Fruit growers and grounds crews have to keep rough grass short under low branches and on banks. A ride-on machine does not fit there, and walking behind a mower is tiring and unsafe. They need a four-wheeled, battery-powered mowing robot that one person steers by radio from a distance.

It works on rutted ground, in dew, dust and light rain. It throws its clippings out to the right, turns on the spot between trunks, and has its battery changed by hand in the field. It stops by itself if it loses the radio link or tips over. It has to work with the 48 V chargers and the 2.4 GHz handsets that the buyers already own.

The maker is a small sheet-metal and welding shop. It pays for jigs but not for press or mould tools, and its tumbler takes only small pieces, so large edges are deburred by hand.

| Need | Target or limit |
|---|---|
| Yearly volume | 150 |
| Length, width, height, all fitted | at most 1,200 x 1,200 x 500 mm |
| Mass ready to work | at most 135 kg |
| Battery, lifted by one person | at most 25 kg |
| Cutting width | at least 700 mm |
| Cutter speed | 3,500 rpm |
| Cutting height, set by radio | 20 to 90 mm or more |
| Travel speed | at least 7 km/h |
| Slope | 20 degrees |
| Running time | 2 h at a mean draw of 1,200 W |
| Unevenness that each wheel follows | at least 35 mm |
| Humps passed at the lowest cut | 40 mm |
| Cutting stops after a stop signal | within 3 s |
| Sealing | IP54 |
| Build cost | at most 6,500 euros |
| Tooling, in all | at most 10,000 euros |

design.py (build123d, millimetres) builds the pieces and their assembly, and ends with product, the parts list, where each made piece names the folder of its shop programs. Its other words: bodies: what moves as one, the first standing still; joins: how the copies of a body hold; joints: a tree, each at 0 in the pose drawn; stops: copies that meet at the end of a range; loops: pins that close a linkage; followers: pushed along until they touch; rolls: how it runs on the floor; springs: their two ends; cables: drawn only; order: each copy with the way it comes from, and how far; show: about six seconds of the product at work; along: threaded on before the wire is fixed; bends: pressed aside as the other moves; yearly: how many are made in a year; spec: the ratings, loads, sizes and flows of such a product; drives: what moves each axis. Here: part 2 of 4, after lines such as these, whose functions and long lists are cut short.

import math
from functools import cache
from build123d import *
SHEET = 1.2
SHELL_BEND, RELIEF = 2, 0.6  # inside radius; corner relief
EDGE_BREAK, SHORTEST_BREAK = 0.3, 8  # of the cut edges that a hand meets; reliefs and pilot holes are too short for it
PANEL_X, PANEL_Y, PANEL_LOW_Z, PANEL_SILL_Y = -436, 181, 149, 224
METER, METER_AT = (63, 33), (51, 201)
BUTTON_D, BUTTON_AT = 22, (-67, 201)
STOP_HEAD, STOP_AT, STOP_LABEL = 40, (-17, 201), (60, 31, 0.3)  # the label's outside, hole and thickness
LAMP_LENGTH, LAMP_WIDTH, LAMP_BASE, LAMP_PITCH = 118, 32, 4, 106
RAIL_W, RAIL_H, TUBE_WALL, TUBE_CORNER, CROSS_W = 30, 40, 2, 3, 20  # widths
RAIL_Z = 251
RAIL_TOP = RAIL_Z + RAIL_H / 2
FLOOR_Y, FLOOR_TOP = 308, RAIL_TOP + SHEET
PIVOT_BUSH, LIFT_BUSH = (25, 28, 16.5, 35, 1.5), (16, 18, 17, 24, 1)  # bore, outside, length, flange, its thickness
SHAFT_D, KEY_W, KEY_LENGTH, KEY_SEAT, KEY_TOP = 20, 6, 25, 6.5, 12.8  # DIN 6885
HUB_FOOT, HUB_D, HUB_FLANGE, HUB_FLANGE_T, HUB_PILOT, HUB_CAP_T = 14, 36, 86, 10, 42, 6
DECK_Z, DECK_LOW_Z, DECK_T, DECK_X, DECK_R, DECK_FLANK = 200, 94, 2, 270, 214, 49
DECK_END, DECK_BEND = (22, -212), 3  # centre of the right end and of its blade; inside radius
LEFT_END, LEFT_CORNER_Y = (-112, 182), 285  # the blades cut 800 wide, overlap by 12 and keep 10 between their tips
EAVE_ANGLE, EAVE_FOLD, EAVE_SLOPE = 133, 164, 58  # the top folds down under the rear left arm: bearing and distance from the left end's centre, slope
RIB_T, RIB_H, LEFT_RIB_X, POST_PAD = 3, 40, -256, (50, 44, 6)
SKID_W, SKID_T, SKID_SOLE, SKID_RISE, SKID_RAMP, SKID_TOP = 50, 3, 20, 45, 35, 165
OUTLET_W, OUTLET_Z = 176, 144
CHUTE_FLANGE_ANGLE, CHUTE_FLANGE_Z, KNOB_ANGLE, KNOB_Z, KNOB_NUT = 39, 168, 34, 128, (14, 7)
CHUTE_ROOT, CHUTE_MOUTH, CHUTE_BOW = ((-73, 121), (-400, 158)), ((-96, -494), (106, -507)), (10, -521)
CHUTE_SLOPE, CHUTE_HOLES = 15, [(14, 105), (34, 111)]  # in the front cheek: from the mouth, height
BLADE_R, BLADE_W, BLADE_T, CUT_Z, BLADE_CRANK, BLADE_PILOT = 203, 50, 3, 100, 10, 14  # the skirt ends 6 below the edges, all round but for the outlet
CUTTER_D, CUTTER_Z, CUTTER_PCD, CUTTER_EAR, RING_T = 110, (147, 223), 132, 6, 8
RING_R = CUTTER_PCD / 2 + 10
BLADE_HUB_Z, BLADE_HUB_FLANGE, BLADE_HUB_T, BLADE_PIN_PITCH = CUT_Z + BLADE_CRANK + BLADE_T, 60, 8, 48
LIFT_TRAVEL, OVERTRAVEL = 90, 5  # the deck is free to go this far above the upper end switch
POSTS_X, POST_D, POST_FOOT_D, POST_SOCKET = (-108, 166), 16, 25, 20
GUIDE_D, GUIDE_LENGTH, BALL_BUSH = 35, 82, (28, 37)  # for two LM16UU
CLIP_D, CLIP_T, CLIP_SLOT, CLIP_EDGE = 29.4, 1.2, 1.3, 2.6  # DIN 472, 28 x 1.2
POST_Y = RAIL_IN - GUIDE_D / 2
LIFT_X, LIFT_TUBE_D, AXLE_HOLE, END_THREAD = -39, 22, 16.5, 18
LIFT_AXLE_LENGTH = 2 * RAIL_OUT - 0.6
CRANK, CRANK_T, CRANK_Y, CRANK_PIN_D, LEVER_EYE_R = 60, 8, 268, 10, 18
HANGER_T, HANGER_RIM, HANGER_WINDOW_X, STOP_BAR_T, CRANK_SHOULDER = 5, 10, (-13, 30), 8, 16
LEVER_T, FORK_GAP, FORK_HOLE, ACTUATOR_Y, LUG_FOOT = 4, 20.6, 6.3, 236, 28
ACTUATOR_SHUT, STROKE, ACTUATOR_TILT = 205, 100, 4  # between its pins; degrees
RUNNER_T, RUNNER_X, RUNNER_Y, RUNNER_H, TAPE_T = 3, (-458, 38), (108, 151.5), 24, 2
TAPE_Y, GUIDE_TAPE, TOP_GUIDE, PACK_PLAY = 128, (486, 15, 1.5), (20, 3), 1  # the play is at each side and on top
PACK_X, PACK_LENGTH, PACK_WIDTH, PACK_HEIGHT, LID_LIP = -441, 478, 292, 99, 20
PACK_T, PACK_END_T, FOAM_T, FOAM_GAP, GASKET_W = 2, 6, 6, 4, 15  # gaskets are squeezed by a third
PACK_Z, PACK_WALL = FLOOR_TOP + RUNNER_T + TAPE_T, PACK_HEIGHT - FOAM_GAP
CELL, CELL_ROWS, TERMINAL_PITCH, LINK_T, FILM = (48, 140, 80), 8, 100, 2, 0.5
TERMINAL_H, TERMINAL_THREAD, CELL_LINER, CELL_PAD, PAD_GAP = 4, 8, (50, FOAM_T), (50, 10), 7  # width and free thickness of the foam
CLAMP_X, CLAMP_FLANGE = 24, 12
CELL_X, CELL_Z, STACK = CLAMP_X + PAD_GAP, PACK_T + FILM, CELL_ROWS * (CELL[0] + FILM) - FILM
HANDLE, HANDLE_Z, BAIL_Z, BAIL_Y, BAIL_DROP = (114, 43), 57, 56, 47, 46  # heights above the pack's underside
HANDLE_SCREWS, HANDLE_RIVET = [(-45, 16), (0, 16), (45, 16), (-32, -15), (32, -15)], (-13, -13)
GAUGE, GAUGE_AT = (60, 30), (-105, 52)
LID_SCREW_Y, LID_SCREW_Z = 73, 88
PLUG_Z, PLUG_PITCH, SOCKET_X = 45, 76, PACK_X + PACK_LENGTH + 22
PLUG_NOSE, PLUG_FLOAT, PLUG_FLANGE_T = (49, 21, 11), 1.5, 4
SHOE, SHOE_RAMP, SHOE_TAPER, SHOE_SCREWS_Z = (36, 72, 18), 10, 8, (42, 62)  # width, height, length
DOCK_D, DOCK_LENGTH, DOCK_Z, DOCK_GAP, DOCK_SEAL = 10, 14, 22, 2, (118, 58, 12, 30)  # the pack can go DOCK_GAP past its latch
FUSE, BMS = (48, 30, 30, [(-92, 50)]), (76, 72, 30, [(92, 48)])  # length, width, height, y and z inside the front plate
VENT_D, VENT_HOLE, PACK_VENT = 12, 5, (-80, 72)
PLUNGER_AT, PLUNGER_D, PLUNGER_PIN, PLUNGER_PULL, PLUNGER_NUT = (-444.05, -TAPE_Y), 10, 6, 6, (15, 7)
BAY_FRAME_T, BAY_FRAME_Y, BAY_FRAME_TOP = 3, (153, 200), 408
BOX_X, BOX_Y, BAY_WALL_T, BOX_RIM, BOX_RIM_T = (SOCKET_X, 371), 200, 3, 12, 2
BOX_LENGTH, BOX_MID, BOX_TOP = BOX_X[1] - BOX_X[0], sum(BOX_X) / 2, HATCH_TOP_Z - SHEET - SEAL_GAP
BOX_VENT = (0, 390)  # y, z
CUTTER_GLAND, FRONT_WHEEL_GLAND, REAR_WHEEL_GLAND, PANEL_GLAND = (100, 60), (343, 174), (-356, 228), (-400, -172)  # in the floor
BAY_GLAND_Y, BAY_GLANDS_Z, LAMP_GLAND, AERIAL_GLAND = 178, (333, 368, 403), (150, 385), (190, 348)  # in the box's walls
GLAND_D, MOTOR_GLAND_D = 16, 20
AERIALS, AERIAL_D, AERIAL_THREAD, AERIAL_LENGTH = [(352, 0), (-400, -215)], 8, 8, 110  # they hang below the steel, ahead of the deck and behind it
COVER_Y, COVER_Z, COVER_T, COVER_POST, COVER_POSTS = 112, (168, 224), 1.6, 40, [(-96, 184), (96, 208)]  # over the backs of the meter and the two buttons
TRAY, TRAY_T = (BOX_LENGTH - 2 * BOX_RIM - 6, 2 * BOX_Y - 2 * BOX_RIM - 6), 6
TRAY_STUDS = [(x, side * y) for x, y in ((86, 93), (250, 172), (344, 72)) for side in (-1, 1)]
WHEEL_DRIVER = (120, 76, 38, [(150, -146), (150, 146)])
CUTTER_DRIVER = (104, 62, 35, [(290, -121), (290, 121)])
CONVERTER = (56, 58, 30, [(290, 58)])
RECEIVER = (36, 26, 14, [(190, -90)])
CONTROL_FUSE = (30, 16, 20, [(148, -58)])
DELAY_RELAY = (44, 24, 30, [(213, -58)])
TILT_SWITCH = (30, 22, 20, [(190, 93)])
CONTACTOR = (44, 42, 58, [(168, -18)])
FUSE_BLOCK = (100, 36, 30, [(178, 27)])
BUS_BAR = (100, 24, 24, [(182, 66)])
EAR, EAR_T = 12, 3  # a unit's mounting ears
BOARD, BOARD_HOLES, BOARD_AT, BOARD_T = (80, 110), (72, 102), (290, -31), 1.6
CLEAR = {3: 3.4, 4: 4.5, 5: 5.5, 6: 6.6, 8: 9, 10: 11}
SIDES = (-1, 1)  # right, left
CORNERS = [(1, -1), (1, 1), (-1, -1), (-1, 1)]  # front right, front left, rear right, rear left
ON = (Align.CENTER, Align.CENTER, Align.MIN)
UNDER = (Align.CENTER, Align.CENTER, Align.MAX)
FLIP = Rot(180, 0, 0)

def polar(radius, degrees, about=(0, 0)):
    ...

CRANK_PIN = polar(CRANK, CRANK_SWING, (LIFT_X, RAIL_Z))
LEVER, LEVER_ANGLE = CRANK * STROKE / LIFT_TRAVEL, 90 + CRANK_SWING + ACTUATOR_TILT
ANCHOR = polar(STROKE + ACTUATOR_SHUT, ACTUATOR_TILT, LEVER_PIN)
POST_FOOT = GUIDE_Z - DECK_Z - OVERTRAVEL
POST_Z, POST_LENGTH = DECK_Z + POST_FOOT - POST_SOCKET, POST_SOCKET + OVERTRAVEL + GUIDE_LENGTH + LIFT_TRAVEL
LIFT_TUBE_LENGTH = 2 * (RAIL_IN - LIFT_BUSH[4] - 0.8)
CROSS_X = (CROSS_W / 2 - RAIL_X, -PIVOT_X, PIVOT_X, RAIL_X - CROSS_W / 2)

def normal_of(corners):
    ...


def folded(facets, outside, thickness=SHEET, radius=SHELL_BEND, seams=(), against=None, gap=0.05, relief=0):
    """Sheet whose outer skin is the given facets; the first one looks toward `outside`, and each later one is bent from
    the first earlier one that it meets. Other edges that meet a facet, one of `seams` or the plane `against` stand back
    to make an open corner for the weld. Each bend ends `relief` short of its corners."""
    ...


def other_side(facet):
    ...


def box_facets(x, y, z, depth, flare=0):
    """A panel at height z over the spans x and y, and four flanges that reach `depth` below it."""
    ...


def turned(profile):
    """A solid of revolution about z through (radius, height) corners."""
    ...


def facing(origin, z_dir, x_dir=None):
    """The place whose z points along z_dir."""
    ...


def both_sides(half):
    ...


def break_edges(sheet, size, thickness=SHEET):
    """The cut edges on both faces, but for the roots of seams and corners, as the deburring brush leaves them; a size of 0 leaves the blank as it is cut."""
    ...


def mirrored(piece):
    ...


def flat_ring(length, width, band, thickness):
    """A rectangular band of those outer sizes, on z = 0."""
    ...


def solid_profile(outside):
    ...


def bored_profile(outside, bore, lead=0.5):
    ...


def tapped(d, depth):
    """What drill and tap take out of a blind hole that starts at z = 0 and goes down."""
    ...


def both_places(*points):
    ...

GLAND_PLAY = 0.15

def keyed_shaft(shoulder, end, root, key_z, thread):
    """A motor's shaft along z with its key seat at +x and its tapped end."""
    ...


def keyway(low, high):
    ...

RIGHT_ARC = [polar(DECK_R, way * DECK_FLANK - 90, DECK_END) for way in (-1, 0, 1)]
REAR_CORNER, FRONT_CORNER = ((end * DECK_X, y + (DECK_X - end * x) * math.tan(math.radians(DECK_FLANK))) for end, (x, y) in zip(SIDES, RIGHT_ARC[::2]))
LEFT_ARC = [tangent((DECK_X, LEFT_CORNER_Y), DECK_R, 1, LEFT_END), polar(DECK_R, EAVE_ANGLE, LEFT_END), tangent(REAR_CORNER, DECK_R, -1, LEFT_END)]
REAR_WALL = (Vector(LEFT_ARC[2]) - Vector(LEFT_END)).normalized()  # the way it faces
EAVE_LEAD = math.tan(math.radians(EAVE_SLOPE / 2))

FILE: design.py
def deck_outline(inset=0):
    """Two round ends, three straight flanks, a front and a rear wall."""
    with BuildSketch(mode=Mode.PRIVATE) as outline:
        with BuildLine():
            ThreePointArc(*RIGHT_ARC)
            Polyline(RIGHT_ARC[2], FRONT_CORNER, (DECK_X, LEFT_CORNER_Y), LEFT_ARC[0])
            ThreePointArc(*LEFT_ARC)
            Polyline(LEFT_ARC[2], REAR_CORNER, RIGHT_ARC[0])
        make_face()
        fillet(outline.vertices().filter_by(lambda v: math.isclose(abs(v.X), DECK_X)), DECK_BEND + DECK_T)
        if inset:
            offset(amount=-inset)
    return outline.sketch


def cutter_at(side):
    return LEFT_END if side > 0 else DECK_END


def make_deck_top(edge=EDGE_BREAK):
    flat_end, under = EAVE_FOLD - (DECK_BEND + DECK_T) * EAVE_LEAD, DECK_Z - DECK_T
    eave_start, inside, slant = flat_end + DECK_BEND * math.sin(math.radians(EAVE_SLOPE)), DECK_R - DECK_T, math.cos(math.radians(EAVE_SLOPE))
    bend_axis = Pos(*LEFT_END) * Rot(0, 0, EAVE_ANGLE) * Pos(flat_end, 0, under - DECK_BEND)
    with BuildPart() as top:
        with BuildSketch(Plane.XY.offset(DECK_Z)):
            add(deck_outline())
            with Locations(Location(polar(flat_end, EAVE_ANGLE, LEFT_END), EAVE_ANGLE)):
                Rectangle(DECK_R, 2 * DECK_R, align=(Align.MIN, Align.CENTER), mode=Mode.SUBTRACT)
            with Locations([cutter_at(side) for side in SIDES]):
                Circle(CUTTER_D / 2 + 0.5, mode=Mode.SUBTRACT)
                with PolarLocations(CUTTER_PCD / 2, 4, 45):
                    Circle(4, mode=Mode.SUBTRACT)
            with Locations([(x, side * POST_Y) for x in POSTS_X for side in SIDES]):
                Circle(CLEAR[10] / 2, mode=Mode.SUBTRACT)  # room to line the posts up with their guides
        extrude(amount=-DECK_T)
        if edge:  # the outline on both faces, but for the line where the eave's bend begins
            outline = [line for face in top.faces().filter_by(Plane.XY) for line in face.outer_wire().edges()]
            chamfer([line for line in outline if abs(Plane(bend_axis).to_local_coords(line @ 0.5).X) > edge], edge)
        with BuildSketch(Plane(bend_axis * Rot(90, 0, 0))):  # the eave's bend
            Circle(DECK_BEND + DECK_T)
            Circle(DECK_BEND, mode=Mode.SUBTRACT)
            Polygon((0, 0), polar(DECK_R, 90 - EAVE_SLOPE), (0, DECK_R), align=None, mode=Mode.INTERSECT)
        extrude(amount=math.sqrt(inside ** 2 - eave_start ** 2), both=True)
        with BuildSketch(Plane(bend_axis * Rot(0, EAVE_SLOPE, 0)).offset(DECK_BEND)):  # the eave meets the skirt corner to corner
            with Locations((-eave_start / slant, 0)):
                Ellipse(inside / slant, inside)
            Rectangle(DECK_R, 2 * DECK_R, align=(Align.MIN, Align.CENTER), mode=Mode.INTERSECT)
        extrude(amount=DECK_T)
    return top.part


def skirt(side):
    """The half of the deck's wall on one side; the halves are butt welded at the front and the rear."""
    far = 2 * DECK_X
    with BuildPart(mode=Mode.PRIVATE) as wall:
        with BuildSketch(Plane.XY.offset(DECK_LOW_Z)):
            add(deck_outline())
            add(deck_outline(DECK_T), mode=Mode.SUBTRACT)
            with Locations((0, side * 0.03)):
                Polygon(*[(0, 0), (far, 0), (far, side * far), (-far, side * far), tuple(REAR_WALL * far)[:2]][::side], align=None, mode=Mode.INTERSECT)
        extrude(amount=DECK_Z - DECK_T - DECK_LOW_Z)
    return wall.part


def deck_sector(radius, half_angle, low, high):
    """A slice of the right end, for cuts that are square to the rolled sheet."""
    with BuildSketch(Plane.XY.offset(low), mode=Mode.PRIVATE) as sector:
        Polygon(DECK_END, *[polar(radius, a - 90, DECK_END) for a in (-half_angle, 0, half_angle)], align=None)
    return extrude(sector.sketch, high - low, mode=Mode.PRIVATE)


def knob_place(end, radius):
    way = polar(1, end * KNOB_ANGLE - 90)
    return facing((*polar(radius, end * KNOB_ANGLE - 90, DECK_END), KNOB_Z), way, (0, 0, 1))


def outlet():
    return deck_sector(1.2 * DECK_R, math.degrees(math.asin(OUTLET_W / 2 / DECK_R)), DECK_LOW_Z, OUTLET_Z)


def make_skirt_left(edge=EDGE_BREAK):
    inside, fold = DECK_R - DECK_T, EAVE_FOLD - DECK_T * EAVE_LEAD
    with BuildPart() as wall:
        add(skirt(1))
        for angle in range(-42, 43, 7):  # its top edge dips under the eave
            z = DECK_Z - DECK_T - 0.1 - (polar(inside, angle)[0] - fold) * math.tan(math.radians(EAVE_SLOPE))
            with BuildSketch(Plane((*polar(inside, EAVE_ANGLE + angle, LEFT_END), z), polar(1, EAVE_ANGLE + angle), polar(1, EAVE_ANGLE + angle - 90))):
                Rectangle(6 * DECK_T, DECK_Z - DECK_LOW_Z, align=(Align.CENTER, Align.MIN))
        loft(mode=Mode.SUBTRACT)
        break_edges(wall, edge, DECK_T)
    return wall.part


def make_skirt_right(edge=EDGE_BREAK):
    with BuildPart() as wall:
        add(skirt(-1))
        add(outlet(), mode=Mode.SUBTRACT)
        break_edges(wall, edge, DECK_T)
        with Locations([knob_place(end, DECK_R) for end in SIDES]):
            Hole(3.5, 2 * DECK_T)
    return wall.part


# Under the top lies a ladder of ribs: one beside each pair of posts, and two between them that take both motor rings
RIBS_Y = [side * POST_Y - (POST_PAD[1] + RIB_T) / 2 for side in SIDES]
SPINDLES = (Vector(LEFT_END) - Vector(DECK_END)).normalized()
RIGHT_RIB = 2 * ((RIBS_Y[0] - RIB_T / 2 - DECK_END[1]) / math.tan(math.radians(DECK_FLANK)) + (DECK_R - DECK_T) / math.sin(math.radians(DECK_FLANK))) - 0.1
LEFT_RIB = DECK_X - DECK_T - LEFT_RIB_X
BRIDGE_RIB = (RIBS_Y[1] - RIBS_Y[0] - RIB_T * (1 + abs(SPINDLES.X))) / SPINDLES.Y - 0.1


def rib(length):
    with BuildPart(mode=Mode.PRIVATE) as bar:
        Box(length, RIB_T, RIB_H)
    return bar.part


def make_right_rib():
    return rib(RIGHT_RIB)


def make_left_rib():
    return rib(LEFT_RIB)


def make_bridge_rib():
    return rib(BRIDGE_RIB)


def make_post_pad():
    """Ties a post's foot to the rib beside it"""
    with BuildPart() as pad:
        with BuildSketch():
            RectangleRounded(*POST_PAD[:2], 5)
            Circle(CLEAR[10] / 2, mode=Mode.SUBTRACT)
        extrude(amount=POST_PAD[2])
    return pad.part


def make_skid():
    """Rides up a hump and lifts the deck with it: x outward from the skirt's face, heights from the floor"""
    sole, y = DECK_LOW_Z - SKID_T, SKID_W / 2
    path = [(-SKID_SOLE / 2, sole), (SKID_SOLE / 2, sole), (SKID_SOLE / 2 + SKID_RISE / math.tan(math.radians(SKID_RAMP)), sole + SKID_RISE), (0, SKID_TOP)]
    with BuildPart() as skid:
        add(folded([both_sides([(a[0], y, a[1]), (b[0], y, b[1])]) for a, b in zip(path, path[1:])], (0, 0, -1), SKID_T, 4, against=Plane.YZ))
    return skid.part


def make_chute_flange():
    with BuildPart() as flange:
        with Locations((*DECK_END, DECK_LOW_Z)):
            Cylinder(DECK_R + DECK_T, CHUTE_FLANGE_Z - DECK_LOW_Z, align=ON)
            Cylinder(DECK_R, CHUTE_FLANGE_Z - DECK_LOW_Z, align=ON, mode=Mode.SUBTRACT)
        add(deck_sector(1.2 * DECK_R, CHUTE_FLANGE_ANGLE, DECK_LOW_Z, CHUTE_FLANGE_Z), mode=Mode.INTERSECT)
        add(outlet(), mode=Mode.SUBTRACT)
        with Locations([knob_place(end, DECK_R + DECK_T) for end in SIDES]):
            Hole(3.5, 2 * DECK_T)
    return flange.part


def make_chute():
    root_x, (y0, z0) = CHUTE_ROOT
    on_top = lambda x, y: (x, y, z0 + (y - y0) * math.tan(math.radians(CHUTE_SLOPE)))
    on_flange = lambda x, gap: on_top(x, DECK_END[1] - math.sqrt((DECK_R + DECK_T + gap) ** 2 - (x - DECK_END[0]) ** 2))
    root, mouth = [on_flange(x, gap) for x, gap in zip(root_x, (0.55, 1.2))], [on_top(*p) for p in CHUTE_MOUTH]
    scoop = [on_flange(root_x[0] + 12, 0.5), on_flange(DECK_END[0], 0.55), on_flange(root_x[1] - 12, 0.5)]
    cheeks = [[a, b, (*b[:2], DECK_LOW_Z), (*a[:2], DECK_LOW_Z)] for a, b in zip(root, mouth)]
    top = Plane(root[0], (1, 0, 0), normal_of([Vector(p) for p in root[::-1] + mouth]))
    flat = lambda points: [top.to_local_coords(Vector(p)).to_tuple()[:2] for p in points]
    with BuildPart() as chute:
        add(folded([[root[0], scoop[0], scoop[2], root[1], *mouth[::-1]], *cheeks], (0, 0, 1), DECK_T, 3))
        a, b = Vector(mouth[0]), Vector(mouth[1])
        bow = flat([a + (b - a) * 0.04, on_top(*CHUTE_BOW), a + (b - a) * 0.96])
        with BuildSketch(top):  # the mouth is bowed
            with BuildLine():
                ThreePointArc(*bow)
                Line(bow[0], bow[2])
            make_face()
        extrude(amount=-DECK_T)
        with BuildSketch(top):  # the root follows the flange
            with BuildLine():
                ThreePointArc(*flat(scoop))
                Line(*flat(scoop[::2]))
            make_face()
        extrude(amount=-DECK_T, mode=Mode.SUBTRACT)
        back = (Vector(root[1][:2]) - Vector(mouth[1][:2])).normalized()
        with Locations([facing(Vector(*mouth[1][:2], z) + back * along, back.cross(Vector(0, 0, 1)), (0, 0, 1)) for along, z in CHUTE_HOLES]):
            Hole(1.5, DECK_T)
    return chute.part


def weld_nut_profile(d, height):
    return [(d / 2 - 0.5, 0), (d / 2, 0.5), (d / 2, height - 0.5), (d / 2 - 0.5, height)]


def make_knob_nut():
    with BuildPart() as nut:
        add(turned(solid_profile(weld_nut_profile(*KNOB_NUT))))
        Hole(3, KNOB_NUT[1])  # M6
    return nut.part


def make_motor_ring():
    with BuildPart() as ring:
        with BuildSketch():
            Circle(RING_R)
            Circle(CUTTER_D / 2 + 0.2, mode=Mode.SUBTRACT)
            with PolarLocations(CUTTER_PCD / 2, 4, 45):
                Circle(3, mode=Mode.SUBTRACT)  # M6
        extrude(amount=RING_T)
    return ring.part


def make_cutter_motor():
    """Bought; heights from the floor"""
    r, (low, high) = CUTTER_D / 2, CUTTER_Z
    with BuildPart() as motor:
        add(turned([(0, low), (22, low), (26, low + 6), (r - 5, low + 10), (r, low + 15), (r, high - 8), (r - 5, high - 3), (24, high - 3), (22, high), (0, high)]))
        with BuildSketch(Plane.XY.offset(DECK_Z)):
            Circle(r + 3)
            for angle in (45, 135):
                SlotCenterToCenter(CUTTER_PCD, 16, rotation=angle)
            with PolarLocations(CUTTER_PCD / 2, 4, 45):
                Circle(CLEAR[6] / 2, mode=Mode.SUBTRACT)
        extrude(amount=CUTTER_EAR)
        with Locations(facing((0, r - 4, CUTTER_LEAD_Z), (0, 1, 0))):
            Cylinder(8, 14, align=ON)  # cable gland
        with Locations((0, 0, low)):
            Cylinder(12.6, 60, align=ON, mode=Mode.SUBTRACT)
    return motor.part


CUTTER_LEAD_Z, CUTTER_KEY_Z, BLADE_HUB_TOP = 212, 129.5, CUTTER_Z[0] - 3


def make_cutter_shaft():
    """Its nose centres the blade."""
    end, r = BLADE_HUB_Z - BLADE_T + 0.5, BLADE_PILOT / 2 - 0.05
    with BuildPart() as shaft:
        add(keyed_shaft(BLADE_HUB_TOP, BLADE_HUB_Z + 0.5, CUTTER_Z[0] + 59.9, CUTTER_KEY_Z, 10))
        add(turned([(5, end), (r - 0.4, end), (r, end + 0.4), (r, end + BLADE_T), (5, end + BLADE_T)]))
    return shaft.part


def blade_hub_profile():
    r, flange, low, back = HUB_D / 2, BLADE_HUB_FLANGE / 2, BLADE_HUB_Z, BLADE_HUB_Z + BLADE_HUB_T
    return [(flange - 0.5, low), (flange, low + 0.5), (flange, back - 1), (flange - 1, back), (r, back), (r, BLADE_HUB_TOP - 1), (r - 1, BLADE_HUB_TOP)]


def make_blade_hub():
    with BuildPart() as hub:
        add(turned(bored_profile(blade_hub_profile(), SHAFT_D)))
        add(keyway(BLADE_HUB_Z, BLADE_HUB_TOP), mode=Mode.SUBTRACT)
        with Locations((0, 0, BLADE_HUB_Z + BLADE_HUB_T)), GridLocations(0, BLADE_PIN_PITCH, 1, 2):
            Hole(3, BLADE_HUB_T)  # for the grooved drive pins
    return hub.part


BEVEL_ANGLE, BEVEL_LAND, BEVEL_FROM = 30, 0.5, 125


def blade_blank():
    """The bar as cut and bent: a raised middle, and a wing behind each edge that lifts the grass."""
    half, tip, high = BLADE_W / 2, math.sqrt(BLADE_R ** 2 - (BLADE_W / 2) ** 2), CUT_Z + BLADE_CRANK
    middle, foot = 42, 68
    ramp = both_sides([(middle, half, high), (foot, half, CUT_Z)])
    end = [(foot, half, CUT_Z), (foot, -half, CUT_Z), (tip, -half, CUT_Z), (tip, 3, CUT_Z), (145, 3, CUT_Z), (125, half, CUT_Z)]
    wing = [(145, 3, CUT_Z), (tip, 3, CUT_Z), (tip, 22, CUT_Z + 9), (145, 22, CUT_Z + 9)]
    arm = [ramp, end, wing]
    with BuildPart(mode=Mode.PRIVATE) as blank:
        add(folded([both_sides([(-middle, half, high), (middle, half, high)]), *arm, *[[(-x, -y, z) for x, y, z in f] for f in arm]], (0, 0, -1), BLADE_T, 6))
        with Locations((0, 0, high + BLADE_T)):
            Hole(BLADE_PILOT / 2, BLADE_T)
            with GridLocations(BLADE_PIN_PITCH, 0, 2, 1):
                Hole(CLEAR[6] / 2, BLADE_T)
    return blank.part


def make_blade():
    with BuildPart() as blade:
        add(blade_blank())
        run = (BLADE_T - BEVEL_LAND) / math.tan(math.radians(BEVEL_ANGLE))
        with BuildSketch(Plane.YZ.offset(BEVEL_FROM), mode=Mode.PRIVATE) as bevel:
            Polygon((-BLADE_W / 2, CUT_Z + BEVEL_LAND), (run - BLADE_W / 2, CUT_Z + BLADE_T), (-BLADE_W / 2, CUT_Z + BLADE_T), align=None)
        with PolarLocations(0, 2):
            add(extrude(bevel.sketch, BLADE_R - BEVEL_FROM, mode=Mode.PRIVATE), mode=Mode.SUBTRACT)
    return blade.part


# ---------------------------------------------------------------- Lift

def rod_profile(low, high, lead):
    r = POST_D / 2
    return [(r - lead, low), (r, low + lead), (r, high - lead), (r - lead, high)]


def post_profile():
    return rod_profile(0, POST_LENGTH, 1)


def make_guide_post():
    with BuildPart() as post:  # hardened, ground and chromed shafting, h6
        add(turned(solid_profile(post_profile())))
        with Locations(Pos(0, 0, POST_LENGTH), FLIP):
            add(tapped(8, END_THREAD), mode=Mode.SUBTRACT)
    return post.part


POST_SOCKET_D = POST_D + 0.04


def foot_profile():
    return weld_nut_profile(POST_FOOT_D, POST_FOOT)


def make_post_foot():
    """A cup: the screw from below draws the post on to its floor, and the cup on to the deck."""
    r, floor = POST_SOCKET_D / 2, POST_FOOT - POST_SOCKET
    with BuildPart() as foot:
        add(turned([(CLEAR[8] / 2, 0), *foot_profile(), (r + 0.5, POST_FOOT), (r, POST_FOOT - 0.5), (r, floor), (CLEAR[8] / 2, floor)]))
    return foot.part


def guide_profile():
    return weld_nut_profile(GUIDE_D, GUIDE_LENGTH)


def make_guide_tube():
    with BuildPart() as tube:
        add(turned(bored_profile(guide_profile(), BALL_BUSH[0])))
        with Locations([(0, 0, z) for z in (CLIP_EDGE, GUIDE_LENGTH - CLIP_EDGE - CLIP_SLOT)]):
            Cylinder(CLIP_D / 2, CLIP_SLOT, align=ON, mode=Mode.SUBTRACT)
    return tube.part


def axle_profile():
    return rod_profile(-LIFT_AXLE_LENGTH / 2, LIFT_AXLE_LENGTH / 2, 1.5)


def make_lift_axle():
    with BuildPart() as axle:  # ground bar
        add(turned(solid_profile(axle_profile())))
        with Locations([facing((0, 0, end * LIFT_AXLE_LENGTH / 2), (0, 0, end)) for end in SIDES]):
            add(tapped(8, END_THREAD), mode=Mode.SUBTRACT)
    return axle.part


LIFT_TUBE_BORE, LIFT_SEAT_DEPTH = 17, 20


def make_lift_tube():
    with BuildPart() as tube:
        Cylinder(LIFT_TUBE_D / 2, LIFT_TUBE_LENGTH)
        Hole(LIFT_TUBE_BORE / 2, LIFT_TUBE_LENGTH)
        with Locations([facing((0, 0, end * LIFT_TUBE_LENGTH / 2), (0, 0, end)) for end in SIDES]):
            CounterSinkHole(LIFT_BUSH[1] / 2, LIFT_BUSH[1] / 2 + 0.5, LIFT_SEAT_DEPTH, 90)
    return tube.part


def lever_plate(length, tip_r, hole, thickness):
    with BuildPart(mode=Mode.PRIVATE) as plate:
        with BuildSketch():
            lean = math.degrees(math.acos((LEVER_EYE_R - tip_r) / length))
            with BuildLine():
                for way in SIDES:
                    Line(polar(LEVER_EYE_R, way * lean), polar(tip_r, way * lean, (length, 0)))
                ThreePointArc(polar(LEVER_EYE_R, lean), (-LEVER_EYE_R, 0), polar(LEVER_EYE_R, -lean))
                ThreePointArc(polar(tip_r, lean, (length, 0)), (length + tip_r, 0), polar(tip_r, -lean, (length, 0)))
            make_face()
            Circle(LIFT_TUBE_D / 2 + 0.15, mode=Mode.SUBTRACT)
            with Locations((length, 0)):
                Circle(hole / 2, mode=Mode.SUBTRACT)
        extrude(amount=thickness / 2, both=True)
    return plate.part


def make_lift_crank():
    return lever_plate(CRANK, 12, 8, CRANK_T)  # M8


def make_lift_lever():
    return lever_plate(LEVER, 10, FORK_HOLE, LEVER_T)

STOP_BAR_X, STOP_BAR_H = (LIFT_X - HANGER_RIM, HANGER_WINDOW_X[1] + HANGER_RIM + 3), RAIL_Z - LIFT_TUBE_D / 2 - OVERTRAVEL - DECK_Z


def make_stop_bar():
    """It stands on the deck under a hanger. The ground can lift the deck 56 off the crank pins before this meets them, or the lift tube"""
    with BuildPart() as bar:
        Box(STOP_BAR_X[1] - STOP_BAR_X[0], STOP_BAR_T, STOP_BAR_H)
    return bar.part


def make_hanger():
    """x along the machine, y up from the stop bar. The top of its window rests on the crank's pin"""
    (x0, x1), lintel = HANGER_WINDOW_X, CRANK_PIN[1] + CRANK_PIN_D / 2 - DECK_Z - STOP_BAR_H
    with BuildPart() as hanger:
        with BuildSketch() as outline:
            with Locations(((x0 + x1) / 2, 0)):
                Rectangle(x1 - x0 + 2 * HANGER_RIM, lintel + HANGER_RIM + 2, align=(Align.CENTER, Align.MIN))
                Rectangle(x1 - x0, lintel, align=(Align.CENTER, Align.MIN), mode=Mode.SUBTRACT)
            fillet(outline.vertices().filter_by(lambda v: v.Y > 1), 4)
        extrude(amount=HANGER_T / 2, both=True)
    return hanger.part


def make_actuator_lug():
    """Two of these reach forward under the floor and up through it as the actuator's fork: x from the cross member's front, y up from its top"""
    (x, y), foot, low = (ANCHOR[0] - CROSS_X[2] - CROSS_W / 2, ANCHOR[1] - RAIL_TOP), LUG_FOOT / 2, 2 - RAIL_H
    with BuildPart() as lug:
        with BuildSketch() as outline:
            with BuildLine():
                Polyline((x - 10, y), (x - foot, 0), (0, 0), (0, low), (x - foot, low), (x + foot, -8), (x + 10, y))
                ThreePointArc((x + 10, y), (x, y + 10), (x - 10, y))
            make_face()
            fillet(outline.vertices().filter_by(lambda v: v.X > 1 and v.Y < 1), 2)
            with Locations((x, y)):
                Circle(FORK_HOLE / 2, mode=Mode.SUBTRACT)
        extrude(amount=LEVER_T / 2, both=True)
    return lug.part


# The linear actuator is bought: its rear pin is the origin, its rod points along z and is drawn fully in

ROD_FOOT, ROD_COLLAR, ACTUATOR_MOTOR = 44, 10, (38, 58)  # the motor is as wide as its offset


def make_actuator_housing():
    (motor_d, motor_length), low, tube_end = ACTUATOR_MOTOR, 18, ACTUATOR_SHUT - 17
    with BuildPart() as housing:
        with BuildSketch(Plane.XY.offset(low)), Locations((-motor_d / 2, 0)):
            SlotCenterToCenter(motor_d, 44)
        extrude(amount=ROD_FOOT - low)
        fillet(housing.edges().filter_by(Axis.Z, reverse=True), 2.5)
        Box(20, 20, low + 1, align=ON)
        Cylinder(10, 20, rotation=(90, 0, 0))
        Cylinder(3.2, 40, rotation=(90, 0, 0), mode=Mode.SUBTRACT)
        with Locations((-motor_d, 0, ROD_FOOT)):
            Cylinder(motor_d / 2, motor_length, align=ON)
        with Locations((0, 0, tube_end)):
            Cylinder(16.5, tube_end - ROD_FOOT, align=UNDER)
            Cylinder(18, 14, align=UNDER)  # wiper cap
        with Locations((0, 0, ROD_FOOT)):
            Cylinder(10.15, ACTUATOR_SHUT, align=ON, mode=Mode.SUBTRACT)
            Cylinder(12.15, ROD_COLLAR + STROKE, align=ON, mode=Mode.SUBTRACT)
    return housing.part


def make_actuator_rod():
    with BuildPart() as rod:
        add(turned([(0, ROD_FOOT), (12, ROD_FOOT), (12, ROD_FOOT + ROD_COLLAR), (10, ROD_FOOT + ROD_COLLAR), (10, ACTUATOR_SHUT + 8), (8, ACTUATOR_SHUT + 10), (0, ACTUATOR_SHUT + 10)]))
        with Locations((0, 0, ACTUATOR_SHUT)):
            Cylinder(3.2, 40, rotation=(90, 0, 0), mode=Mode.SUBTRACT)
    return rod.part


# ---------------------------------------------------------------- Battery bay and pack

def make_runner_left(edge=EDGE_BREAK):
    (x0, x1), (y0, y1) = RUNNER_X, RUNNER_Y
    with BuildPart() as runner:
        base = [(x0, y0, 0), (x1, y0, 0), (x1, y1, 0), (x0, y1, 0)]
        add(folded([base, [base[3], base[2], (x1, y1, RUNNER_H), (x0, y1, RUNNER_H)]], (0, 0, -1), RUNNER_T, 3))
        break_edges(runner, edge, RUNNER_T)
        with Locations((PLUNGER_AT[0], -PLUNGER_AT[1], RUNNER_T)):
            Hole(PLUNGER_D / 2, RUNNER_T)  # M10 x 1, for the index plunger on either side
    return runner.part


def make_runner_right(edge=EDGE_BREAK):
    return mirrored(make_runner_left(edge))


def tape_strip(length, width, thickness):
    """It starts at x = 0 with a skived end, and is stuck on by its face at z = 0."""
    with BuildPart(mode=Mode.PRIVATE) as strip:
        with BuildSketch(Plane.XZ):
            Polygon((0, 0), (length, 0), (length, thickness), (3 * thickness, thickness), (0, 0.2), align=None)
        extrude(amount=width / 2, both=True)
    return strip.part


TAPE_X = RUNNER_X[0] + 0.5


def make_slide_tape():
    with BuildPart() as tape:
        add(tape_strip(PACK_X + PACK_LENGTH - TAPE_X, 25, TAPE_T))
        with Locations((PLUNGER_AT[0] - TAPE_X, 0, TAPE_T)):
            Hole(PLUNGER_D / 2 + 0.5, TAPE_T)  # punched for the plunger
    return tape.part


def make_guide_tape():
    return tape_strip(*GUIDE_TAPE)


LINTEL_Z = PACK_Z + PACK_HEIGHT + SHEET + PACK_PLAY + GUIDE_TAPE[2]
BAY_FRAME_X = PANEL_X + SHEET + 1
TOP_GUIDE_LENGTH = SOCKET_X - BAY_FRAME_X - BAY_FRAME_T


def make_top_guide():
    """An angle over each edge of the lid, from the lintel to the bay wall"""
    leg, wall = TOP_GUIDE
    with BuildPart() as guide:
        with BuildSketch(Plane.YZ):
            Polygon((0, 0), (leg, 0), (leg, wall), (wall, wall), (wall, leg), (0, leg), align=None)
        extrude(amount=TOP_GUIDE_LENGTH / 2, both=True)
    return guide.part


def dock_profile():
    """z from the bay wall, toward the pack."""
    r, collar = DOCK_D / 2, SOCKET_X - PACK_X - PACK_LENGTH - SHOE[2] - DOCK_GAP
    tip = collar + DOCK_LENGTH
    return [(r - 0.5, -BAY_WALL_T), (r, 0.5 - BAY_WALL_T), (r, 0), (DOCK_D, 0), (DOCK_D, collar), (r, collar), (r, tip - r), (r / 2, tip)]


def make_dock_pin():
    """It locates the pack's front end, and its collar is the pack's stop"""
    with BuildPart() as pin:
        add(turned(solid_profile(dock_profile())))
    return pin.part


def make_dock_seal():
    """Round the connector: it keeps spray off it, and presses the pack back against the plunger's pin"""
    return flat_ring(*DOCK_SEAL)


def make_plunger_nut():
    with BuildPart() as nut:
        add(turned(solid_profile(weld_nut_profile(*PLUNGER_NUT))))
        Hole(PLUNGER_D / 2, PLUNGER_NUT[1])  # M10 x 1
    return nut.part


def make_bay_frame():
    """Its lintel carries the top guides: x across the machine, y up"""
    inside, outside = BAY_FRAME_Y
    with BuildPart() as frame:
        with BuildSketch() as outline:
            half = [(inside, LINTEL_Z), (inside, FLOOR_TOP), (outside, FLOOR_TOP), (outside, BAY_FRAME_TOP)]
            Polygon(*half, *[(-x, y) for x, y in half[::-1]], align=None)
            fillet(outline.vertices().filter_by(lambda v: v.Y > FLOOR_TOP + 1), 4)
        extrude(amount=BAY_FRAME_T)
    return frame.part


@cache
def connector_holes(screw):
    with BuildSketch(mode=Mode.PRIVATE) as holes:
        RectangleRounded(50, 22, 3)
        with GridLocations(PLUG_PITCH, 0, 2, 1):
            Circle(screw / 2)
    return holes.sketch


def connector():
    """Half of the drawer connector: its flange lies on z = 0, its terminals reach through the panel"""
    with BuildPart(mode=Mode.PRIVATE) as half:
        with BuildSketch():
            RectangleRounded(PLUG_PITCH + 14, 30, 5)
            with GridLocations(PLUG_PITCH, 0, 2, 1):
                Circle(CLEAR[4] / 2, mode=Mode.SUBTRACT)
        extrude(amount=PLUG_FLANGE_T)
        with BuildSketch():
            RectangleRounded(48, 20, 3)
        extrude(amount=-10)
    return half.part


# The shells of the connector never touch: its contacts, which float and are not drawn, close the circuit

def make_pack_plug():
    with BuildPart() as plug:
        add(connector())
        with BuildSketch(Plane.XY.offset(PLUG_FLANGE_T)):
            RectangleRounded(*PLUG_NOSE[:2], 4)
        extrude(amount=PLUG_NOSE[2])
        chamfer(plug.edges().group_by(Axis.Z)[-1], 3)
    return plug.part


def make_bay_socket():
    length, width = (size + 2 * PLUG_FLOAT for size in PLUG_NOSE[:2])
    with BuildPart() as socket:
        add(connector())
        with BuildSketch(Plane.XY.offset(PLUG_FLANGE_T)):
            RectangleRounded(length + 5, width + 5, 7.5)
            RectangleRounded(length, width, 5, mode=Mode.SUBTRACT)
        extrude(amount=PLUG_NOSE[2])
        chamfer(socket.faces().sort_by(Axis.Z)[-1].inner_wires()[0].edges(), 1.5)
    return socket.part


# The pack's own origin lies at the middle of the lower edge of its rear face

def on_pack_face(y, z, out=0):
    return facing((-out, y, z), (-1, 0, 0), (0, -1, 0))


def inside_front_plate(y, z):
    return facing((PACK_LENGTH - PACK_END_T, y, z), (-1, 0, 0))


def ear_holes(*sizes):
    return [(u + end * (length + EAR) / 2, v) for length, _, _, places in sizes for u, v in places for end in SIDES]


PLUG_PLACE = facing((PACK_LENGTH, 0, PLUG_Z), (1, 0, 0))
LID_THREADS = [(side * LID_SCREW_Y, LID_SCREW_Z) for side in SIDES]
REAR_THREADS = LID_THREADS + [(y, HANDLE_Z + z) for y, z in HANDLE_SCREWS]
SHOE_THREADS = [(side * TAPE_Y, z) for side in SIDES for z in SHOE_SCREWS_Z]
FRONT_THREADS = LID_THREADS + SHOE_THREADS + ear_holes(FUSE, BMS) + [(side * PLUG_PITCH / 2, PLUG_Z) for side in SIDES]
LID_OVER = (SHEET + 0.5, SHEET + 1)  # at the ends and at the sides; its corners stay open, so that the lips can spring
SHOE_SEAT = 7


def lid_screws():
    return [facing((x, y, z), (way, 0, 0)) for x, way in ((-LID_OVER[0], -1), (PACK_LENGTH + LID_OVER[0], 1)) for y, z in LID_THREADS]


def make_pack_shoe():
    """Its ramps lead the pack between the runners and over the plunger's pin, and it takes a dock pin: y up, z forward"""
    width, height, length = SHOE
    with BuildPart() as shoe:
        for z, narrower, lower in ((0, 0, 0), (length, SHOE_TAPER, SHOE_RAMP)):
            with BuildSketch(Plane.XY.offset(z)), Locations((0, height)):
                RectangleRounded(width - 2 * narrower, height - lower, 3, align=(Align.CENTER, Align.MAX))
        loft()
        with Locations((0, DOCK_Z, length)):
            CounterSinkHole(DOCK_D / 2 + 0.5, DOCK_D / 2 + 2.5, DOCK_LENGTH + 1, 90)
        with Locations([(0, z, length) for z in SHOE_SCREWS_Z]):
            CounterBoreHole(CLEAR[4] / 2, 4.25, length - SHOE_SEAT, length)
    return shoe.part


def make_pack_case():
    """A channel between the two end plates."""
    x0, x1, y = PACK_END_T, PACK_LENGTH - PACK_END_T, PACK_WIDTH / 2
    wall = [(x0, y, 0), (x1, y, 0), (x1, y, PACK_WALL), (x0, y, PACK_WALL)]
    with BuildPart() as case:
        add(folded([both_sides(wall[:2]), wall, other_side(wall)], (0, 0, -1), PACK_T, 3))
    return case.part


def end_plate(threads):
    """x is the machine's y, and y is up; the holes are M4."""
    with BuildSketch(mode=Mode.PRIVATE) as plate:
        Rectangle(PACK_WIDTH, PACK_WALL, align=(Align.CENTER, Align.MIN))
        fillet(plate.vertices().group_by(Axis.Y)[0], 3 + PACK_T)
        with Locations(threads):
            Circle(2, mode=Mode.SUBTRACT)
    return plate.sketch


def make_pack_rear_plate():
    with BuildPart() as plate:
        with BuildSketch():
            add(end_plate(REAR_THREADS))
            with Locations(GAUGE_AT):
                RectangleRounded(GAUGE[0] - 4, GAUGE[1] - 4, 1, mode=Mode.SUBTRACT)
        extrude(amount=PACK_END_T)
    return plate.part


def make_pack_front_plate():
    with BuildPart() as plate:
        with BuildSketch():
            add(end_plate(FRONT_THREADS))
            with Locations((0, PLUG_Z)):
                add(connector_holes(4), mode=Mode.SUBTRACT)
            with Locations(PACK_VENT):
                Circle(VENT_HOLE / 2, mode=Mode.SUBTRACT)
        extrude(amount=PACK_END_T)
    return plate.part


def make_pack_lid(edge=EDGE_BREAK):
    y = PACK_WIDTH / 2 + LID_OVER[1]
    with BuildPart() as lid:
        add(folded(box_facets((-LID_OVER[0], PACK_LENGTH + LID_OVER[0]), (-y, y), PACK_HEIGHT + SHEET, LID_LIP), (0, 0, 1), relief=RELIEF))
        break_edges(lid, edge)
        with Locations(lid_screws()):
            Hole(CLEAR[4] / 2, SHEET)
    return lid.part


def make_lid_gasket():
    return flat_ring(PACK_LENGTH, PACK_WIDTH, GASKET_W, FOAM_T)


def make_cell_clamp():
    """A channel from wall to wall at each end of the cell block"""
    foot, y, top = CELL[1], PACK_WIDTH / 2 - PACK_T, CELL[2]
    web = both_sides([(0, foot, 0), (0, y, 9), (0, y, top)])
    with BuildPart() as clamp:
        add(folded([web, *[both_sides([(0, half, z), (CLAMP_FLANGE, half, z)]) for half, z in ((foot, 0), (y, top))]], (-1, 0, 0), PACK_T, 2))
        with Locations([facing((0, y, z - PACK_T), (-1, 0, 0)) for y, z in ear_holes(FUSE, BMS)]):
            Hole(6, PACK_T)  # for the driver
    return clamp.part


def film(length, width):
    """Insulating sheet"""
    with BuildPart(mode=Mode.PRIVATE) as sheet:
        with BuildSketch():
            RectangleRounded(length, width, 3)
        extrude(amount=FILM / 2, both=True)
    return sheet.part


def make_cell_separator():
    return film(*CELL[1:])


def make_column_sheet():
    return film(STACK, CELL[2])


def make_floor_sheet():
    return film(STACK + 4, 2 * CELL[1] + FILM)


def make_lid_sheet():
    return film(PACK_LENGTH - 2 * GASKET_W - 1, PACK_WIDTH - 2 * GASKET_W - 1)


def make_cell():
    with BuildPart() as cell:
        Box(*CELL, align=ON)
        with Locations((0, 0, CELL[2])), GridLocations(0, TERMINAL_PITCH, 1, 2):
            Box(16, 16, TERMINAL_H, align=ON)
        with Locations((0, 0, CELL[2] + TERMINAL_H)), GridLocations(0, TERMINAL_PITCH, 1, 2):
            Hole(5 / 2, TERMINAL_THREAD)  # M5
    return cell.part


def foam_strip(length, width, thickness):
    """It is stuck on by its face at z = 0"""
    with BuildPart(mode=Mode.PRIVATE) as strip:
        Box(length, width, thickness, align=UNDER)
    return strip.part


LUG_REACH, LUG_R, LUG_TURN = 30, 4.75, 45


def make_cable_lug():
    with BuildPart() as lug:
        with BuildSketch():
            with Locations((4, 0)):
                SlotOverall(20, 12)
            Circle(CLEAR[5] / 2, mode=Mode.SUBTRACT)
        extrude(amount=LINK_T)
        with BuildSketch(Plane.YZ.offset(12)), Locations((0, LUG_R)):
            Circle(LUG_R)
        extrude(amount=LUG_REACH - 12)
    return lug.part


def link(pitch):
    with BuildPart(mode=Mode.PRIVATE) as bar:
        with BuildSketch():
            RectangleRounded(pitch + 18, 18, 3)
            with GridLocations(pitch, 0, 2, 1):
                Circle(CLEAR[5] / 2, mode=Mode.SUBTRACT)
        extrude(amount=LINK_T)
    return bar.part


def make_cell_link():
    return link(CELL[0] + FILM)


def make_bridge_link():
    return link(CELL[1] + FILM - TERMINAL_PITCH)


def cell_at(row, side):
    return (CELL_X + CELL[0] / 2 + row * (CELL[0] + FILM), side * (CELL[1] + FILM) / 2)


def cell_links():
    """Each column is wired in series from its inner terminal at the rear; the bridge joins the two columns there."""
    return [(cell_at(row + 0.5, side)[0], cell_at(row, side)[1] + side * (-1) ** row * TERMINAL_PITCH / 2) for side in SIDES for row in range(CELL_ROWS - 1)]


def make_bms():
    return unit(BMS, studs=2)


def make_fuse():
    return unit(FUSE, studs=2)


def panel_display(size, window, latches=()):
    """A display in a panel whose face is z = 0."""
    with BuildPart(mode=Mode.PRIVATE) as display:
        with BuildSketch():
            RectangleRounded(*size, 1.5)
        extrude(amount=2)
        with BuildSketch():
            RectangleRounded(size[0] - 4.4, size[1] - 4.4, 1)
        extrude(amount=-12)
        for way in latches:
            x = way * (size[0] / 2 - 2.2)
            with BuildSketch(Plane.XZ):
                Polygon(*[(x, -SHEET - 0.1), (x + way * 0.7, -SHEET - 0.1), (x, -7)][::-way], align=None)
            extrude(amount=4, both=True)
        with Locations((-4, -1, 2)):
            Box(*window, 2.4, mode=Mode.SUBTRACT)
        with Locations([(size[0] / 2 - 7, y, 2) for y in (-7, 4)]):
            Cylinder(2.5, 0.8)  # keys
    return display.part


def make_pack_gauge():
    return panel_display(GAUGE, (42, 11))


def make_meter():
    return panel_display(METER, (36, 19), SIDES)


BAIL_OUT, BAIL_WIRE, GRIP_D = 7, 5, 14


def make_handle_plate():
    """Bought chest handle: the plate lies on z = 0, with y up."""
    pivot = BAIL_Z - HANDLE_Z
    with BuildPart() as plate:
        with BuildSketch():
            RectangleRounded(*HANDLE, 8)
            with Locations(HANDLE_SCREWS):
                Circle(CLEAR[4] / 2, mode=Mode.SUBTRACT)
        extrude(amount=1.5)
        with BuildSketch(Plane.XY.offset(1.5)), Locations((0, pivot + 9)):  # a pressed bead above the hinge
            SlotOverall(HANDLE[0] - 12, 5)
        extrude(amount=1.5, taper=40)
        with Locations((*HANDLE_RIVET, 0)):
            add(turned([(0, 0), (3, 0), (3, 1.5), (2, 2.6), (0, 3)]))
        with Locations((0, pivot, 0)):
            Box(2 * BAIL_Y - 10, 9, BAIL_OUT, align=ON)
        with Locations((0, pivot + BAIL_WIRE / 2 + 1, 0)), GridLocations(2 * BAIL_Y, 0, 2, 1):
            Box(14, 2, BAIL_OUT + 7, align=ON)  # the bail stops under these lugs when it is raised
        with Locations(Location((0, pivot, BAIL_OUT), (0, 90, 0))):
            Cylinder(4.5, 2 * BAIL_Y - 10)
            Cylinder(BAIL_WIRE / 2 + 0.1, 2 * BAIL_Y - 10, mode=Mode.SUBTRACT)
    return plate.part


def make_handle_bail():
    with BuildPart() as bail:
        with BuildLine(Plane.XY.offset(BAIL_OUT)) as wire:
            top = BAIL_Z - HANDLE_Z
            FilletPolyline((-BAIL_Y, top), (BAIL_Y, top), (BAIL_Y, top - BAIL_DROP), (-BAIL_Y, top - BAIL_DROP), radius=4, close=True)
        with BuildSketch(Plane.YZ), Locations((top, BAIL_OUT)):
            Circle(BAIL_WIRE / 2)
        sweep(path=wire.wire())
    return bail.part


def make_handle_grip():
    with BuildPart() as grip:
        with Locations(Location((0, BAIL_Z - HANDLE_Z - BAIL_DROP, BAIL_OUT), (0, 90, 0))):
            Cylinder(GRIP_D / 2, 2 * BAIL_Y - 12)
            Cylinder(BAIL_WIRE / 2, 2 * BAIL_Y - 12, mode=Mode.SUBTRACT)
    return grip.part


PLUNGER_NOSE = RUNNER_T + TAPE_T - 1  # the pack clears the body, and the pin when it is pulled


def make_plunger_body():
    """Bought ring-pull index plunger; z = 0 is the runner's underside."""
    with BuildPart() as body:
        add(turned(solid_profile([(4.5, -14), (4.5, -11), (PLUNGER_D / 2, -11), (PLUNGER_D / 2, PLUNGER_NOSE)])))
        with BuildSketch(Plane.XY.offset(-PLUNGER_NUT[1])):
            RegularPolygon(6, 6, major_radius=False, rotation=30)
        extrude(amount=-4)
        Cylinder(PLUNGER_PIN / 2 + 0.05, 50, mode=Mode.SUBTRACT)
        Cylinder(3.8, PLUNGER_PULL + 2, align=UNDER, mode=Mode.SUBTRACT)
    return body.part


def make_plunger_pin():
    r, tip = PLUNGER_PIN / 2, PLUNGER_NOSE + PLUNGER_PULL
    with BuildPart() as pin:
        add(turned(solid_profile([(r, -18.5), (r, -2), (3.7, -2), (3.7, 0), (r, 0), (r, tip - 1), (r - 1, tip)])))
        with Locations(Location((0, 0, -25), (0, 90, 0))):
            Torus(9, 0.9)
    return pin.part


# ---------------------------------------------------------------- Electrics

UNIT_SCREWS = ear_holes(WHEEL_DRIVER, CUTTER_DRIVER, CONVERTER, RECEIVER, CONTROL_FUSE, DELAY_RELAY, TILT_SWITCH, CONTACTOR, FUSE_BLOCK, BUS_BAR)
BOARD_POSTS = [(BOARD_AT[0] + i * BOARD_HOLES[0] / 2, BOARD_AT[1] + j * BOARD_HOLES[1] / 2) for i, j in CORNERS]
BOX_WALL_TOP = BOX_TOP - BOX_RIM_T
BAY_GLANDS = {GLAND_D: [(side * BAY_GLAND_Y, z) for z in BAY_GLANDS_Z[::2] for side in SIDES], MOTOR_GLAND_D: [(side * BAY_GLAND_Y, BAY_GLANDS_Z[1]) for side in SIDES]}
BOX_GLANDS = [*[facing((BOX_X[1], side * LAMP_GLAND[0], LAMP_GLAND[1]), (1, 0, 0)) for side in SIDES], facing((AERIAL_GLAND[0], -BOX_Y, AERIAL_GLAND[1]), (0, -1, 0))]


def make_bay_wall():
    """The end of the battery bay and the rear wall of the box: x is the machine's y, and y is up"""
    with BuildPart() as wall:
        with BuildSketch():
            with Locations((0, FLOOR_TOP)):
                Rectangle(2 * BOX_Y, BOX_WALL_TOP - FLOOR_TOP, align=(Align.CENTER, Align.MIN))
            with Locations((0, PACK_Z + PLUG_Z)):
                add(connector_holes(CLEAR[5]), mode=Mode.SUBTRACT)  # room to line the socket up with the pack
            for d, places in BAY_GLANDS.items():
                with Locations(places):
                    Circle(d / 2 + GLAND_PLAY, mode=Mode.SUBTRACT)
            with Locations([(side * TAPE_Y, PACK_Z + DOCK_Z) for side in SIDES]):
                Circle(DOCK_D / 2 + 0.1, mode=Mode.SUBTRACT)
            with Locations(BOX_VENT):
                Circle(VENT_HOLE / 2, mode=Mode.SUBTRACT)
        extrude(amount=BAY_WALL_T)
    return wall.part


def make_box_wall():
    (x0, x1), heights = (BOX_X[0] + BAY_WALL_T, BOX_X[1]), (FLOOR_TOP, BOX_WALL_TOP)
    corner = [(x1, BOX_Y, z) for z in heights]
    side = corner + [(x0, BOX_Y, z) for z in heights[::-1]]
    with BuildPart() as wall:
        add(folded([both_sides(corner), side, other_side(side)], (1, 0, 0)))
        with Locations(BOX_GLANDS):
            Hole(GLAND_D / 2 + GLAND_PLAY, SHEET)
    return wall.part


def make_box_rim():
    return flat_ring(BOX_LENGTH, 2 * BOX_Y, BOX_RIM, BOX_RIM_T)


STUD_FLANGE_T = 1
COVER_DEPTH = STUD_FLANGE_T + COVER_POST + COVER_T
COVER_GLAND = facing((-COVER_Y, BUTTON_AT[1], (COVER_DEPTH + FOAM_GAP) / 2), (-1, 0, 0))


def make_switch_cover():
    """x is the machine's y, y is up, and z = 0 is the back of the rear panel"""
    with BuildPart() as cover:
        for wall, mode in ((0, Mode.ADD), (COVER_T, Mode.SUBTRACT)):
            with BuildSketch(Plane.XY.offset(FOAM_GAP)), Locations((0, sum(COVER_Z) / 2)):
                RectangleRounded(2 * (COVER_Y - wall), COVER_Z[1] - COVER_Z[0] - 2 * wall, 5 - wall)
            extrude(amount=COVER_DEPTH - FOAM_GAP - wall, mode=mode)
        chamfer(cover.edges().group_by(Axis.Z)[-1], 0.6)
        with Locations([(y, z, COVER_DEPTH) for y, z in COVER_POSTS]):
            Hole(CLEAR[4] / 2, COVER_T)
        with Locations(COVER_GLAND):
            Hole(GLAND_D / 2 + GLAND_PLAY, COVER_T)
    return cover.part


def make_cover_gasket():
    return flat_ring(2 * COVER_Y + 10, COVER_Z[1] - COVER_Z[0] + 10, 12, FOAM_T)


def make_tray():
    with BuildPart() as tray:
        with BuildSketch() as outline:
            with Locations((BOX_MID, 0)):
                Rectangle(*TRAY)
            with Locations(both_places((FRONT_WHEEL_GLAND[0] + 8, FRONT_WHEEL_GLAND[1] + 8))):
                Rectangle(52, 52, mode=Mode.SUBTRACT)
            with Locations(AERIALS[0]):
                Rectangle(34, 28, mode=Mode.SUBTRACT)
            fillet(outline.vertices(), 6)
            for places, d in ((both_places(CUTTER_GLAND), 36), (TRAY_STUDS, 7), (UNIT_SCREWS, 4), (BOARD_POSTS, STANDOFF[3])):  # the units' holes are M4
                with Locations(places):
                    Circle(d / 2, mode=Mode.SUBTRACT)
        extrude(amount=TRAY_T)
    return tray.part


STUD_H = 8


def studs_of(size, count):
    """Terminal studs from a unit's middle: in a row, or side by side at the rear end of a finned one."""
    length, width, height, _ = size
    return [(12 - length / 2, side * width / 4) for side in SIDES] if count == "pair" else [((k + 0.5) * length / count - length / 2, 0) for k in range(count)]


def unit(size, fins=0, studs=0):
    """A bought box with a mounting ear at each end, and terminal studs and cooling fins on top"""
    length, width, height, _ = size
    with BuildPart(mode=Mode.PRIVATE) as box:
        with BuildSketch():
            RectangleRounded(length + 2 * EAR, min(width, 30), 4)
            with GridLocations(length + EAR, 0, 2, 1):
                Circle(CLEAR[4] / 2, mode=Mode.SUBTRACT)
        extrude(amount=EAR_T)
        with BuildSketch():
            RectangleRounded(length, width, 2)
        extrude(amount=height - STUD_H * bool(studs))
        if fins:
            with Locations((0, 0, height)), GridLocations(0, width / fins, 1, fins):
                Box(length - 44, 3, STUD_H, align=UNDER)
        for x, y in studs_of(size, studs):
            with Locations((x, y, height)):
                Cylinder(5, STUD_H, align=UNDER)
    return box.part


def make_wheel_driver():
    return unit(WHEEL_DRIVER, 9, "pair")


def make_cutter_driver():
    return unit(CUTTER_DRIVER, 7, "pair")


def make_converter():
    return unit(CONVERTER, 6, "pair")


def make_receiver():
    return unit(RECEIVER)


def make_control_fuse():
    return unit(CONTROL_FUSE, studs=2)


def make_fuse_block():
    return unit(FUSE_BLOCK, studs=5)


def make_delay_relay():
    return unit(DELAY_RELAY, studs=2)


def make_tilt_switch():
    return unit(TILT_SWITCH)


def make_aerial():
    """A rubber stub on a sealed bulkhead socket, whose thread points to -z"""
    r = AERIAL_D / 2
    return turned(solid_profile([(r - 0.5, -AERIAL_THREAD), (r, 0.5 - AERIAL_THREAD), (r, 0), (7, 0), (7, 14), (5, 20), (3.5, AERIAL_LENGTH - 2), (2, AERIAL_LENGTH)]))


def make_contactor():
    return unit(CONTACTOR, studs=2)


def make_bus_bar():
    return unit(BUS_BAR, studs=6)


def make_controller_board():
    with BuildPart() as board:
        with BuildSketch():
            RectangleRounded(*BOARD, 3)
            with GridLocations(*BOARD_HOLES, 2, 2):
                Circle(1.6, mode=Mode.SUBTRACT)
        extrude(amount=BOARD_T)
    return board.part


LENS, LAMP_SLEEVE = (94, 24, 7), 5


def make_lamp_base():
    """Base of a bought LED bar, along x; the reflector with its six cups is a piece of its own."""
    with BuildPart() as base:
        with BuildSketch():
            RectangleRounded(LAMP_LENGTH, LAMP_WIDTH, 12)
            with GridLocations(LAMP_PITCH, 0, 2, 1):
                Circle(1.7, mode=Mode.SUBTRACT)
        extrude(amount=LAMP_BASE)
        chamfer(base.faces().sort_by(Axis.Z)[-1].outer_wire().edges(), 1)
        Cylinder(3.8, LAMP_SLEEVE, align=UNDER)  # its lead's sleeve
    return base.part


def make_lamp_reflector():
    with BuildPart() as reflector:
        with BuildSketch(Plane.XY.offset(LAMP_BASE)):
            SlotOverall(LENS[0] - 6, LENS[1] - 6)
        extrude(amount=4)
        with Locations((0, 0, LAMP_BASE + 1)), GridLocations(13.5, 0, 6, 1):
            add(turned([(0, 2), (2, 1.5), (2.5, 0), (6, 3), (0, 3)]), mode=Mode.SUBTRACT)
    return reflector.part


def make_lamp_lens():
    with BuildPart() as lens:
        with BuildSketch(Plane.XY.offset(LAMP_BASE)):
            SlotOverall(*LENS[:2])
        extrude(amount=LENS[2])
        fillet(lens.edges().group_by(Axis.Z)[-1], 4)
        with BuildSketch(Plane.XY.offset(LAMP_BASE)):
            SlotOverall(LENS[0] - 6, LENS[1] - 6)
        extrude(amount=4, mode=Mode.SUBTRACT)
    return lens.part


def make_power_button():
    with BuildPart() as button:
        add(turned([(0, -30), (10, -30), (10, -16), (BUTTON_D / 2, -16), (BUTTON_D / 2, 0), (12.5, 0), (12.5, 1.4), (11.7, 2.2), (9.3, 2.2), (9.3, 1), (8.5, 1), (8.5, 2.5), (0, 2.5)]))
        with Locations((0, 0, -30)), GridLocations(11, 8, 2, 2):
            Box(0.5, 2.8, 7, align=UNDER)
    return button.part


def make_stop_button():
    """Bought; z = 0 is the panel's face, and its mushroom head stands outside"""
    r, head = BUTTON_D / 2, STOP_HEAD / 2
    return turned([(0, -30), (10, -30), (10, -16), (r, -16), (r, 0), (14.5, 0), (14.5, 9), (10, 9), (10, 13), (head - 2, 13), (head, 15), (head, 21), (head - 3, 24), (0, 25)])


def make_button_nut():
    return nut(25, 3, BUTTON_D)


# ---------------------------------------------------------------- Standard parts

STANDOFF = {3: 4.2, 6: 8.7}
HEADS = {"ISO4762": {3: (5.5, 3, 2.5), 4: (7, 4, 3), 5: (8.5, 5, 4), 6: (10, 6, 5), 8: (13, 8, 6)},  # across, high, key
         "ISO7380": {5: (9.5, 2.75, 3), 6: (10.5, 3.3, 4), 8: (14, 4.4, 5)}, "ISO10642": {8: (17.9, 4.96, 5)},
         "ISO7045": {4: (8, 3.1, 3)}, "TAPPING": {2.9: (5.5, 2.4, 2)}}


@cache
def screw(kind, d, length):
    across, high, key = HEADS[kind][d]
    r, rim, tip = d / 2, across / 2, 0.8 * d if kind == "TAPPING" else 0.6
    head = {"ISO4762": [(r, 0), (rim, 0), (rim, 0.9 * high), (0.9 * rim, high)], "ISO10642": [(r, -high), (rim, 0)],
            "ISO7380": [(r, 0), (rim, 0), (rim, 0.15 * high), (0.8 * rim, 0.6 * high), (0.45 * rim, high)]}.get(kind, [(r, 0), (rim, 0), (rim, 0.5 * high), (0.62 * rim, high)])
    with BuildPart(mode=Mode.PRIVATE) as part:
        add(turned(solid_profile([(max(r - tip, 0.3), -length), (r, tip - length), *head])))
        with BuildSketch(Plane.XY.offset(head[-1][1])):
            if kind in ("ISO7045", "TAPPING"):
                for angle in (0, 90):
                    Rectangle(1.3 * key, 0.7, rotation=angle)
            else:
                RegularPolygon(key / 2, 6, major_radius=False)
        extrude(amount=-0.55 * high, mode=Mode.SUBTRACT)
    return part.part


def nut(flats, high, d, collar=0):
    with BuildPart(mode=Mode.PRIVATE) as part:
        with BuildSketch():
            RegularPolygon(flats / 2, 6, major_radius=False)
        extrude(amount=high)
        Cylinder(0.47 * flats, high + collar, align=ON)
        Hole(d / 2, 2 * high)
    return part.part


def sleeve(outside, bore, length):
    return turned([(bore / 2, 0), (outside / 2, 0), (outside / 2, length), (bore / 2, length)])


def weld_stud(d, length):
    r, flange = d / 2, d / 2 + 0.75
    return turned(solid_profile([(flange, 0), (flange, STUD_FLANGE_T), (r, STUD_FLANGE_T), (r, length - 0.5), (r - 0.5, length)]))


def make_flange_nut():
    with BuildPart() as flanged:
        add(nut(8, 5, 5))
        add(turned([(2.5, 0), (5.9, 0), (5.9, 1), (3.7, 2), (2.5, 2)]))
    return flanged.part


def make_cover_post():
    with BuildPart() as post:
        Cylinder(4.13, COVER_POST, align=ON)
        chamfer(post.edges().filter_by(GeomType.CIRCLE), 0.56)
        with BuildSketch():
            RegularPolygon(3.5, 6, major_radius=False, rotation=30)
        extrude(amount=COVER_POST, mode=Mode.INTERSECT)
        with Locations(Pos(0, 0, COVER_POST), Rot(180, 0, 0)):
            Hole(2, 10)  # M4
    return post.part


def make_vent():
    return turned(solid_profile([(VENT_D / 2, 0), (VENT_D / 2, 0.5)]))
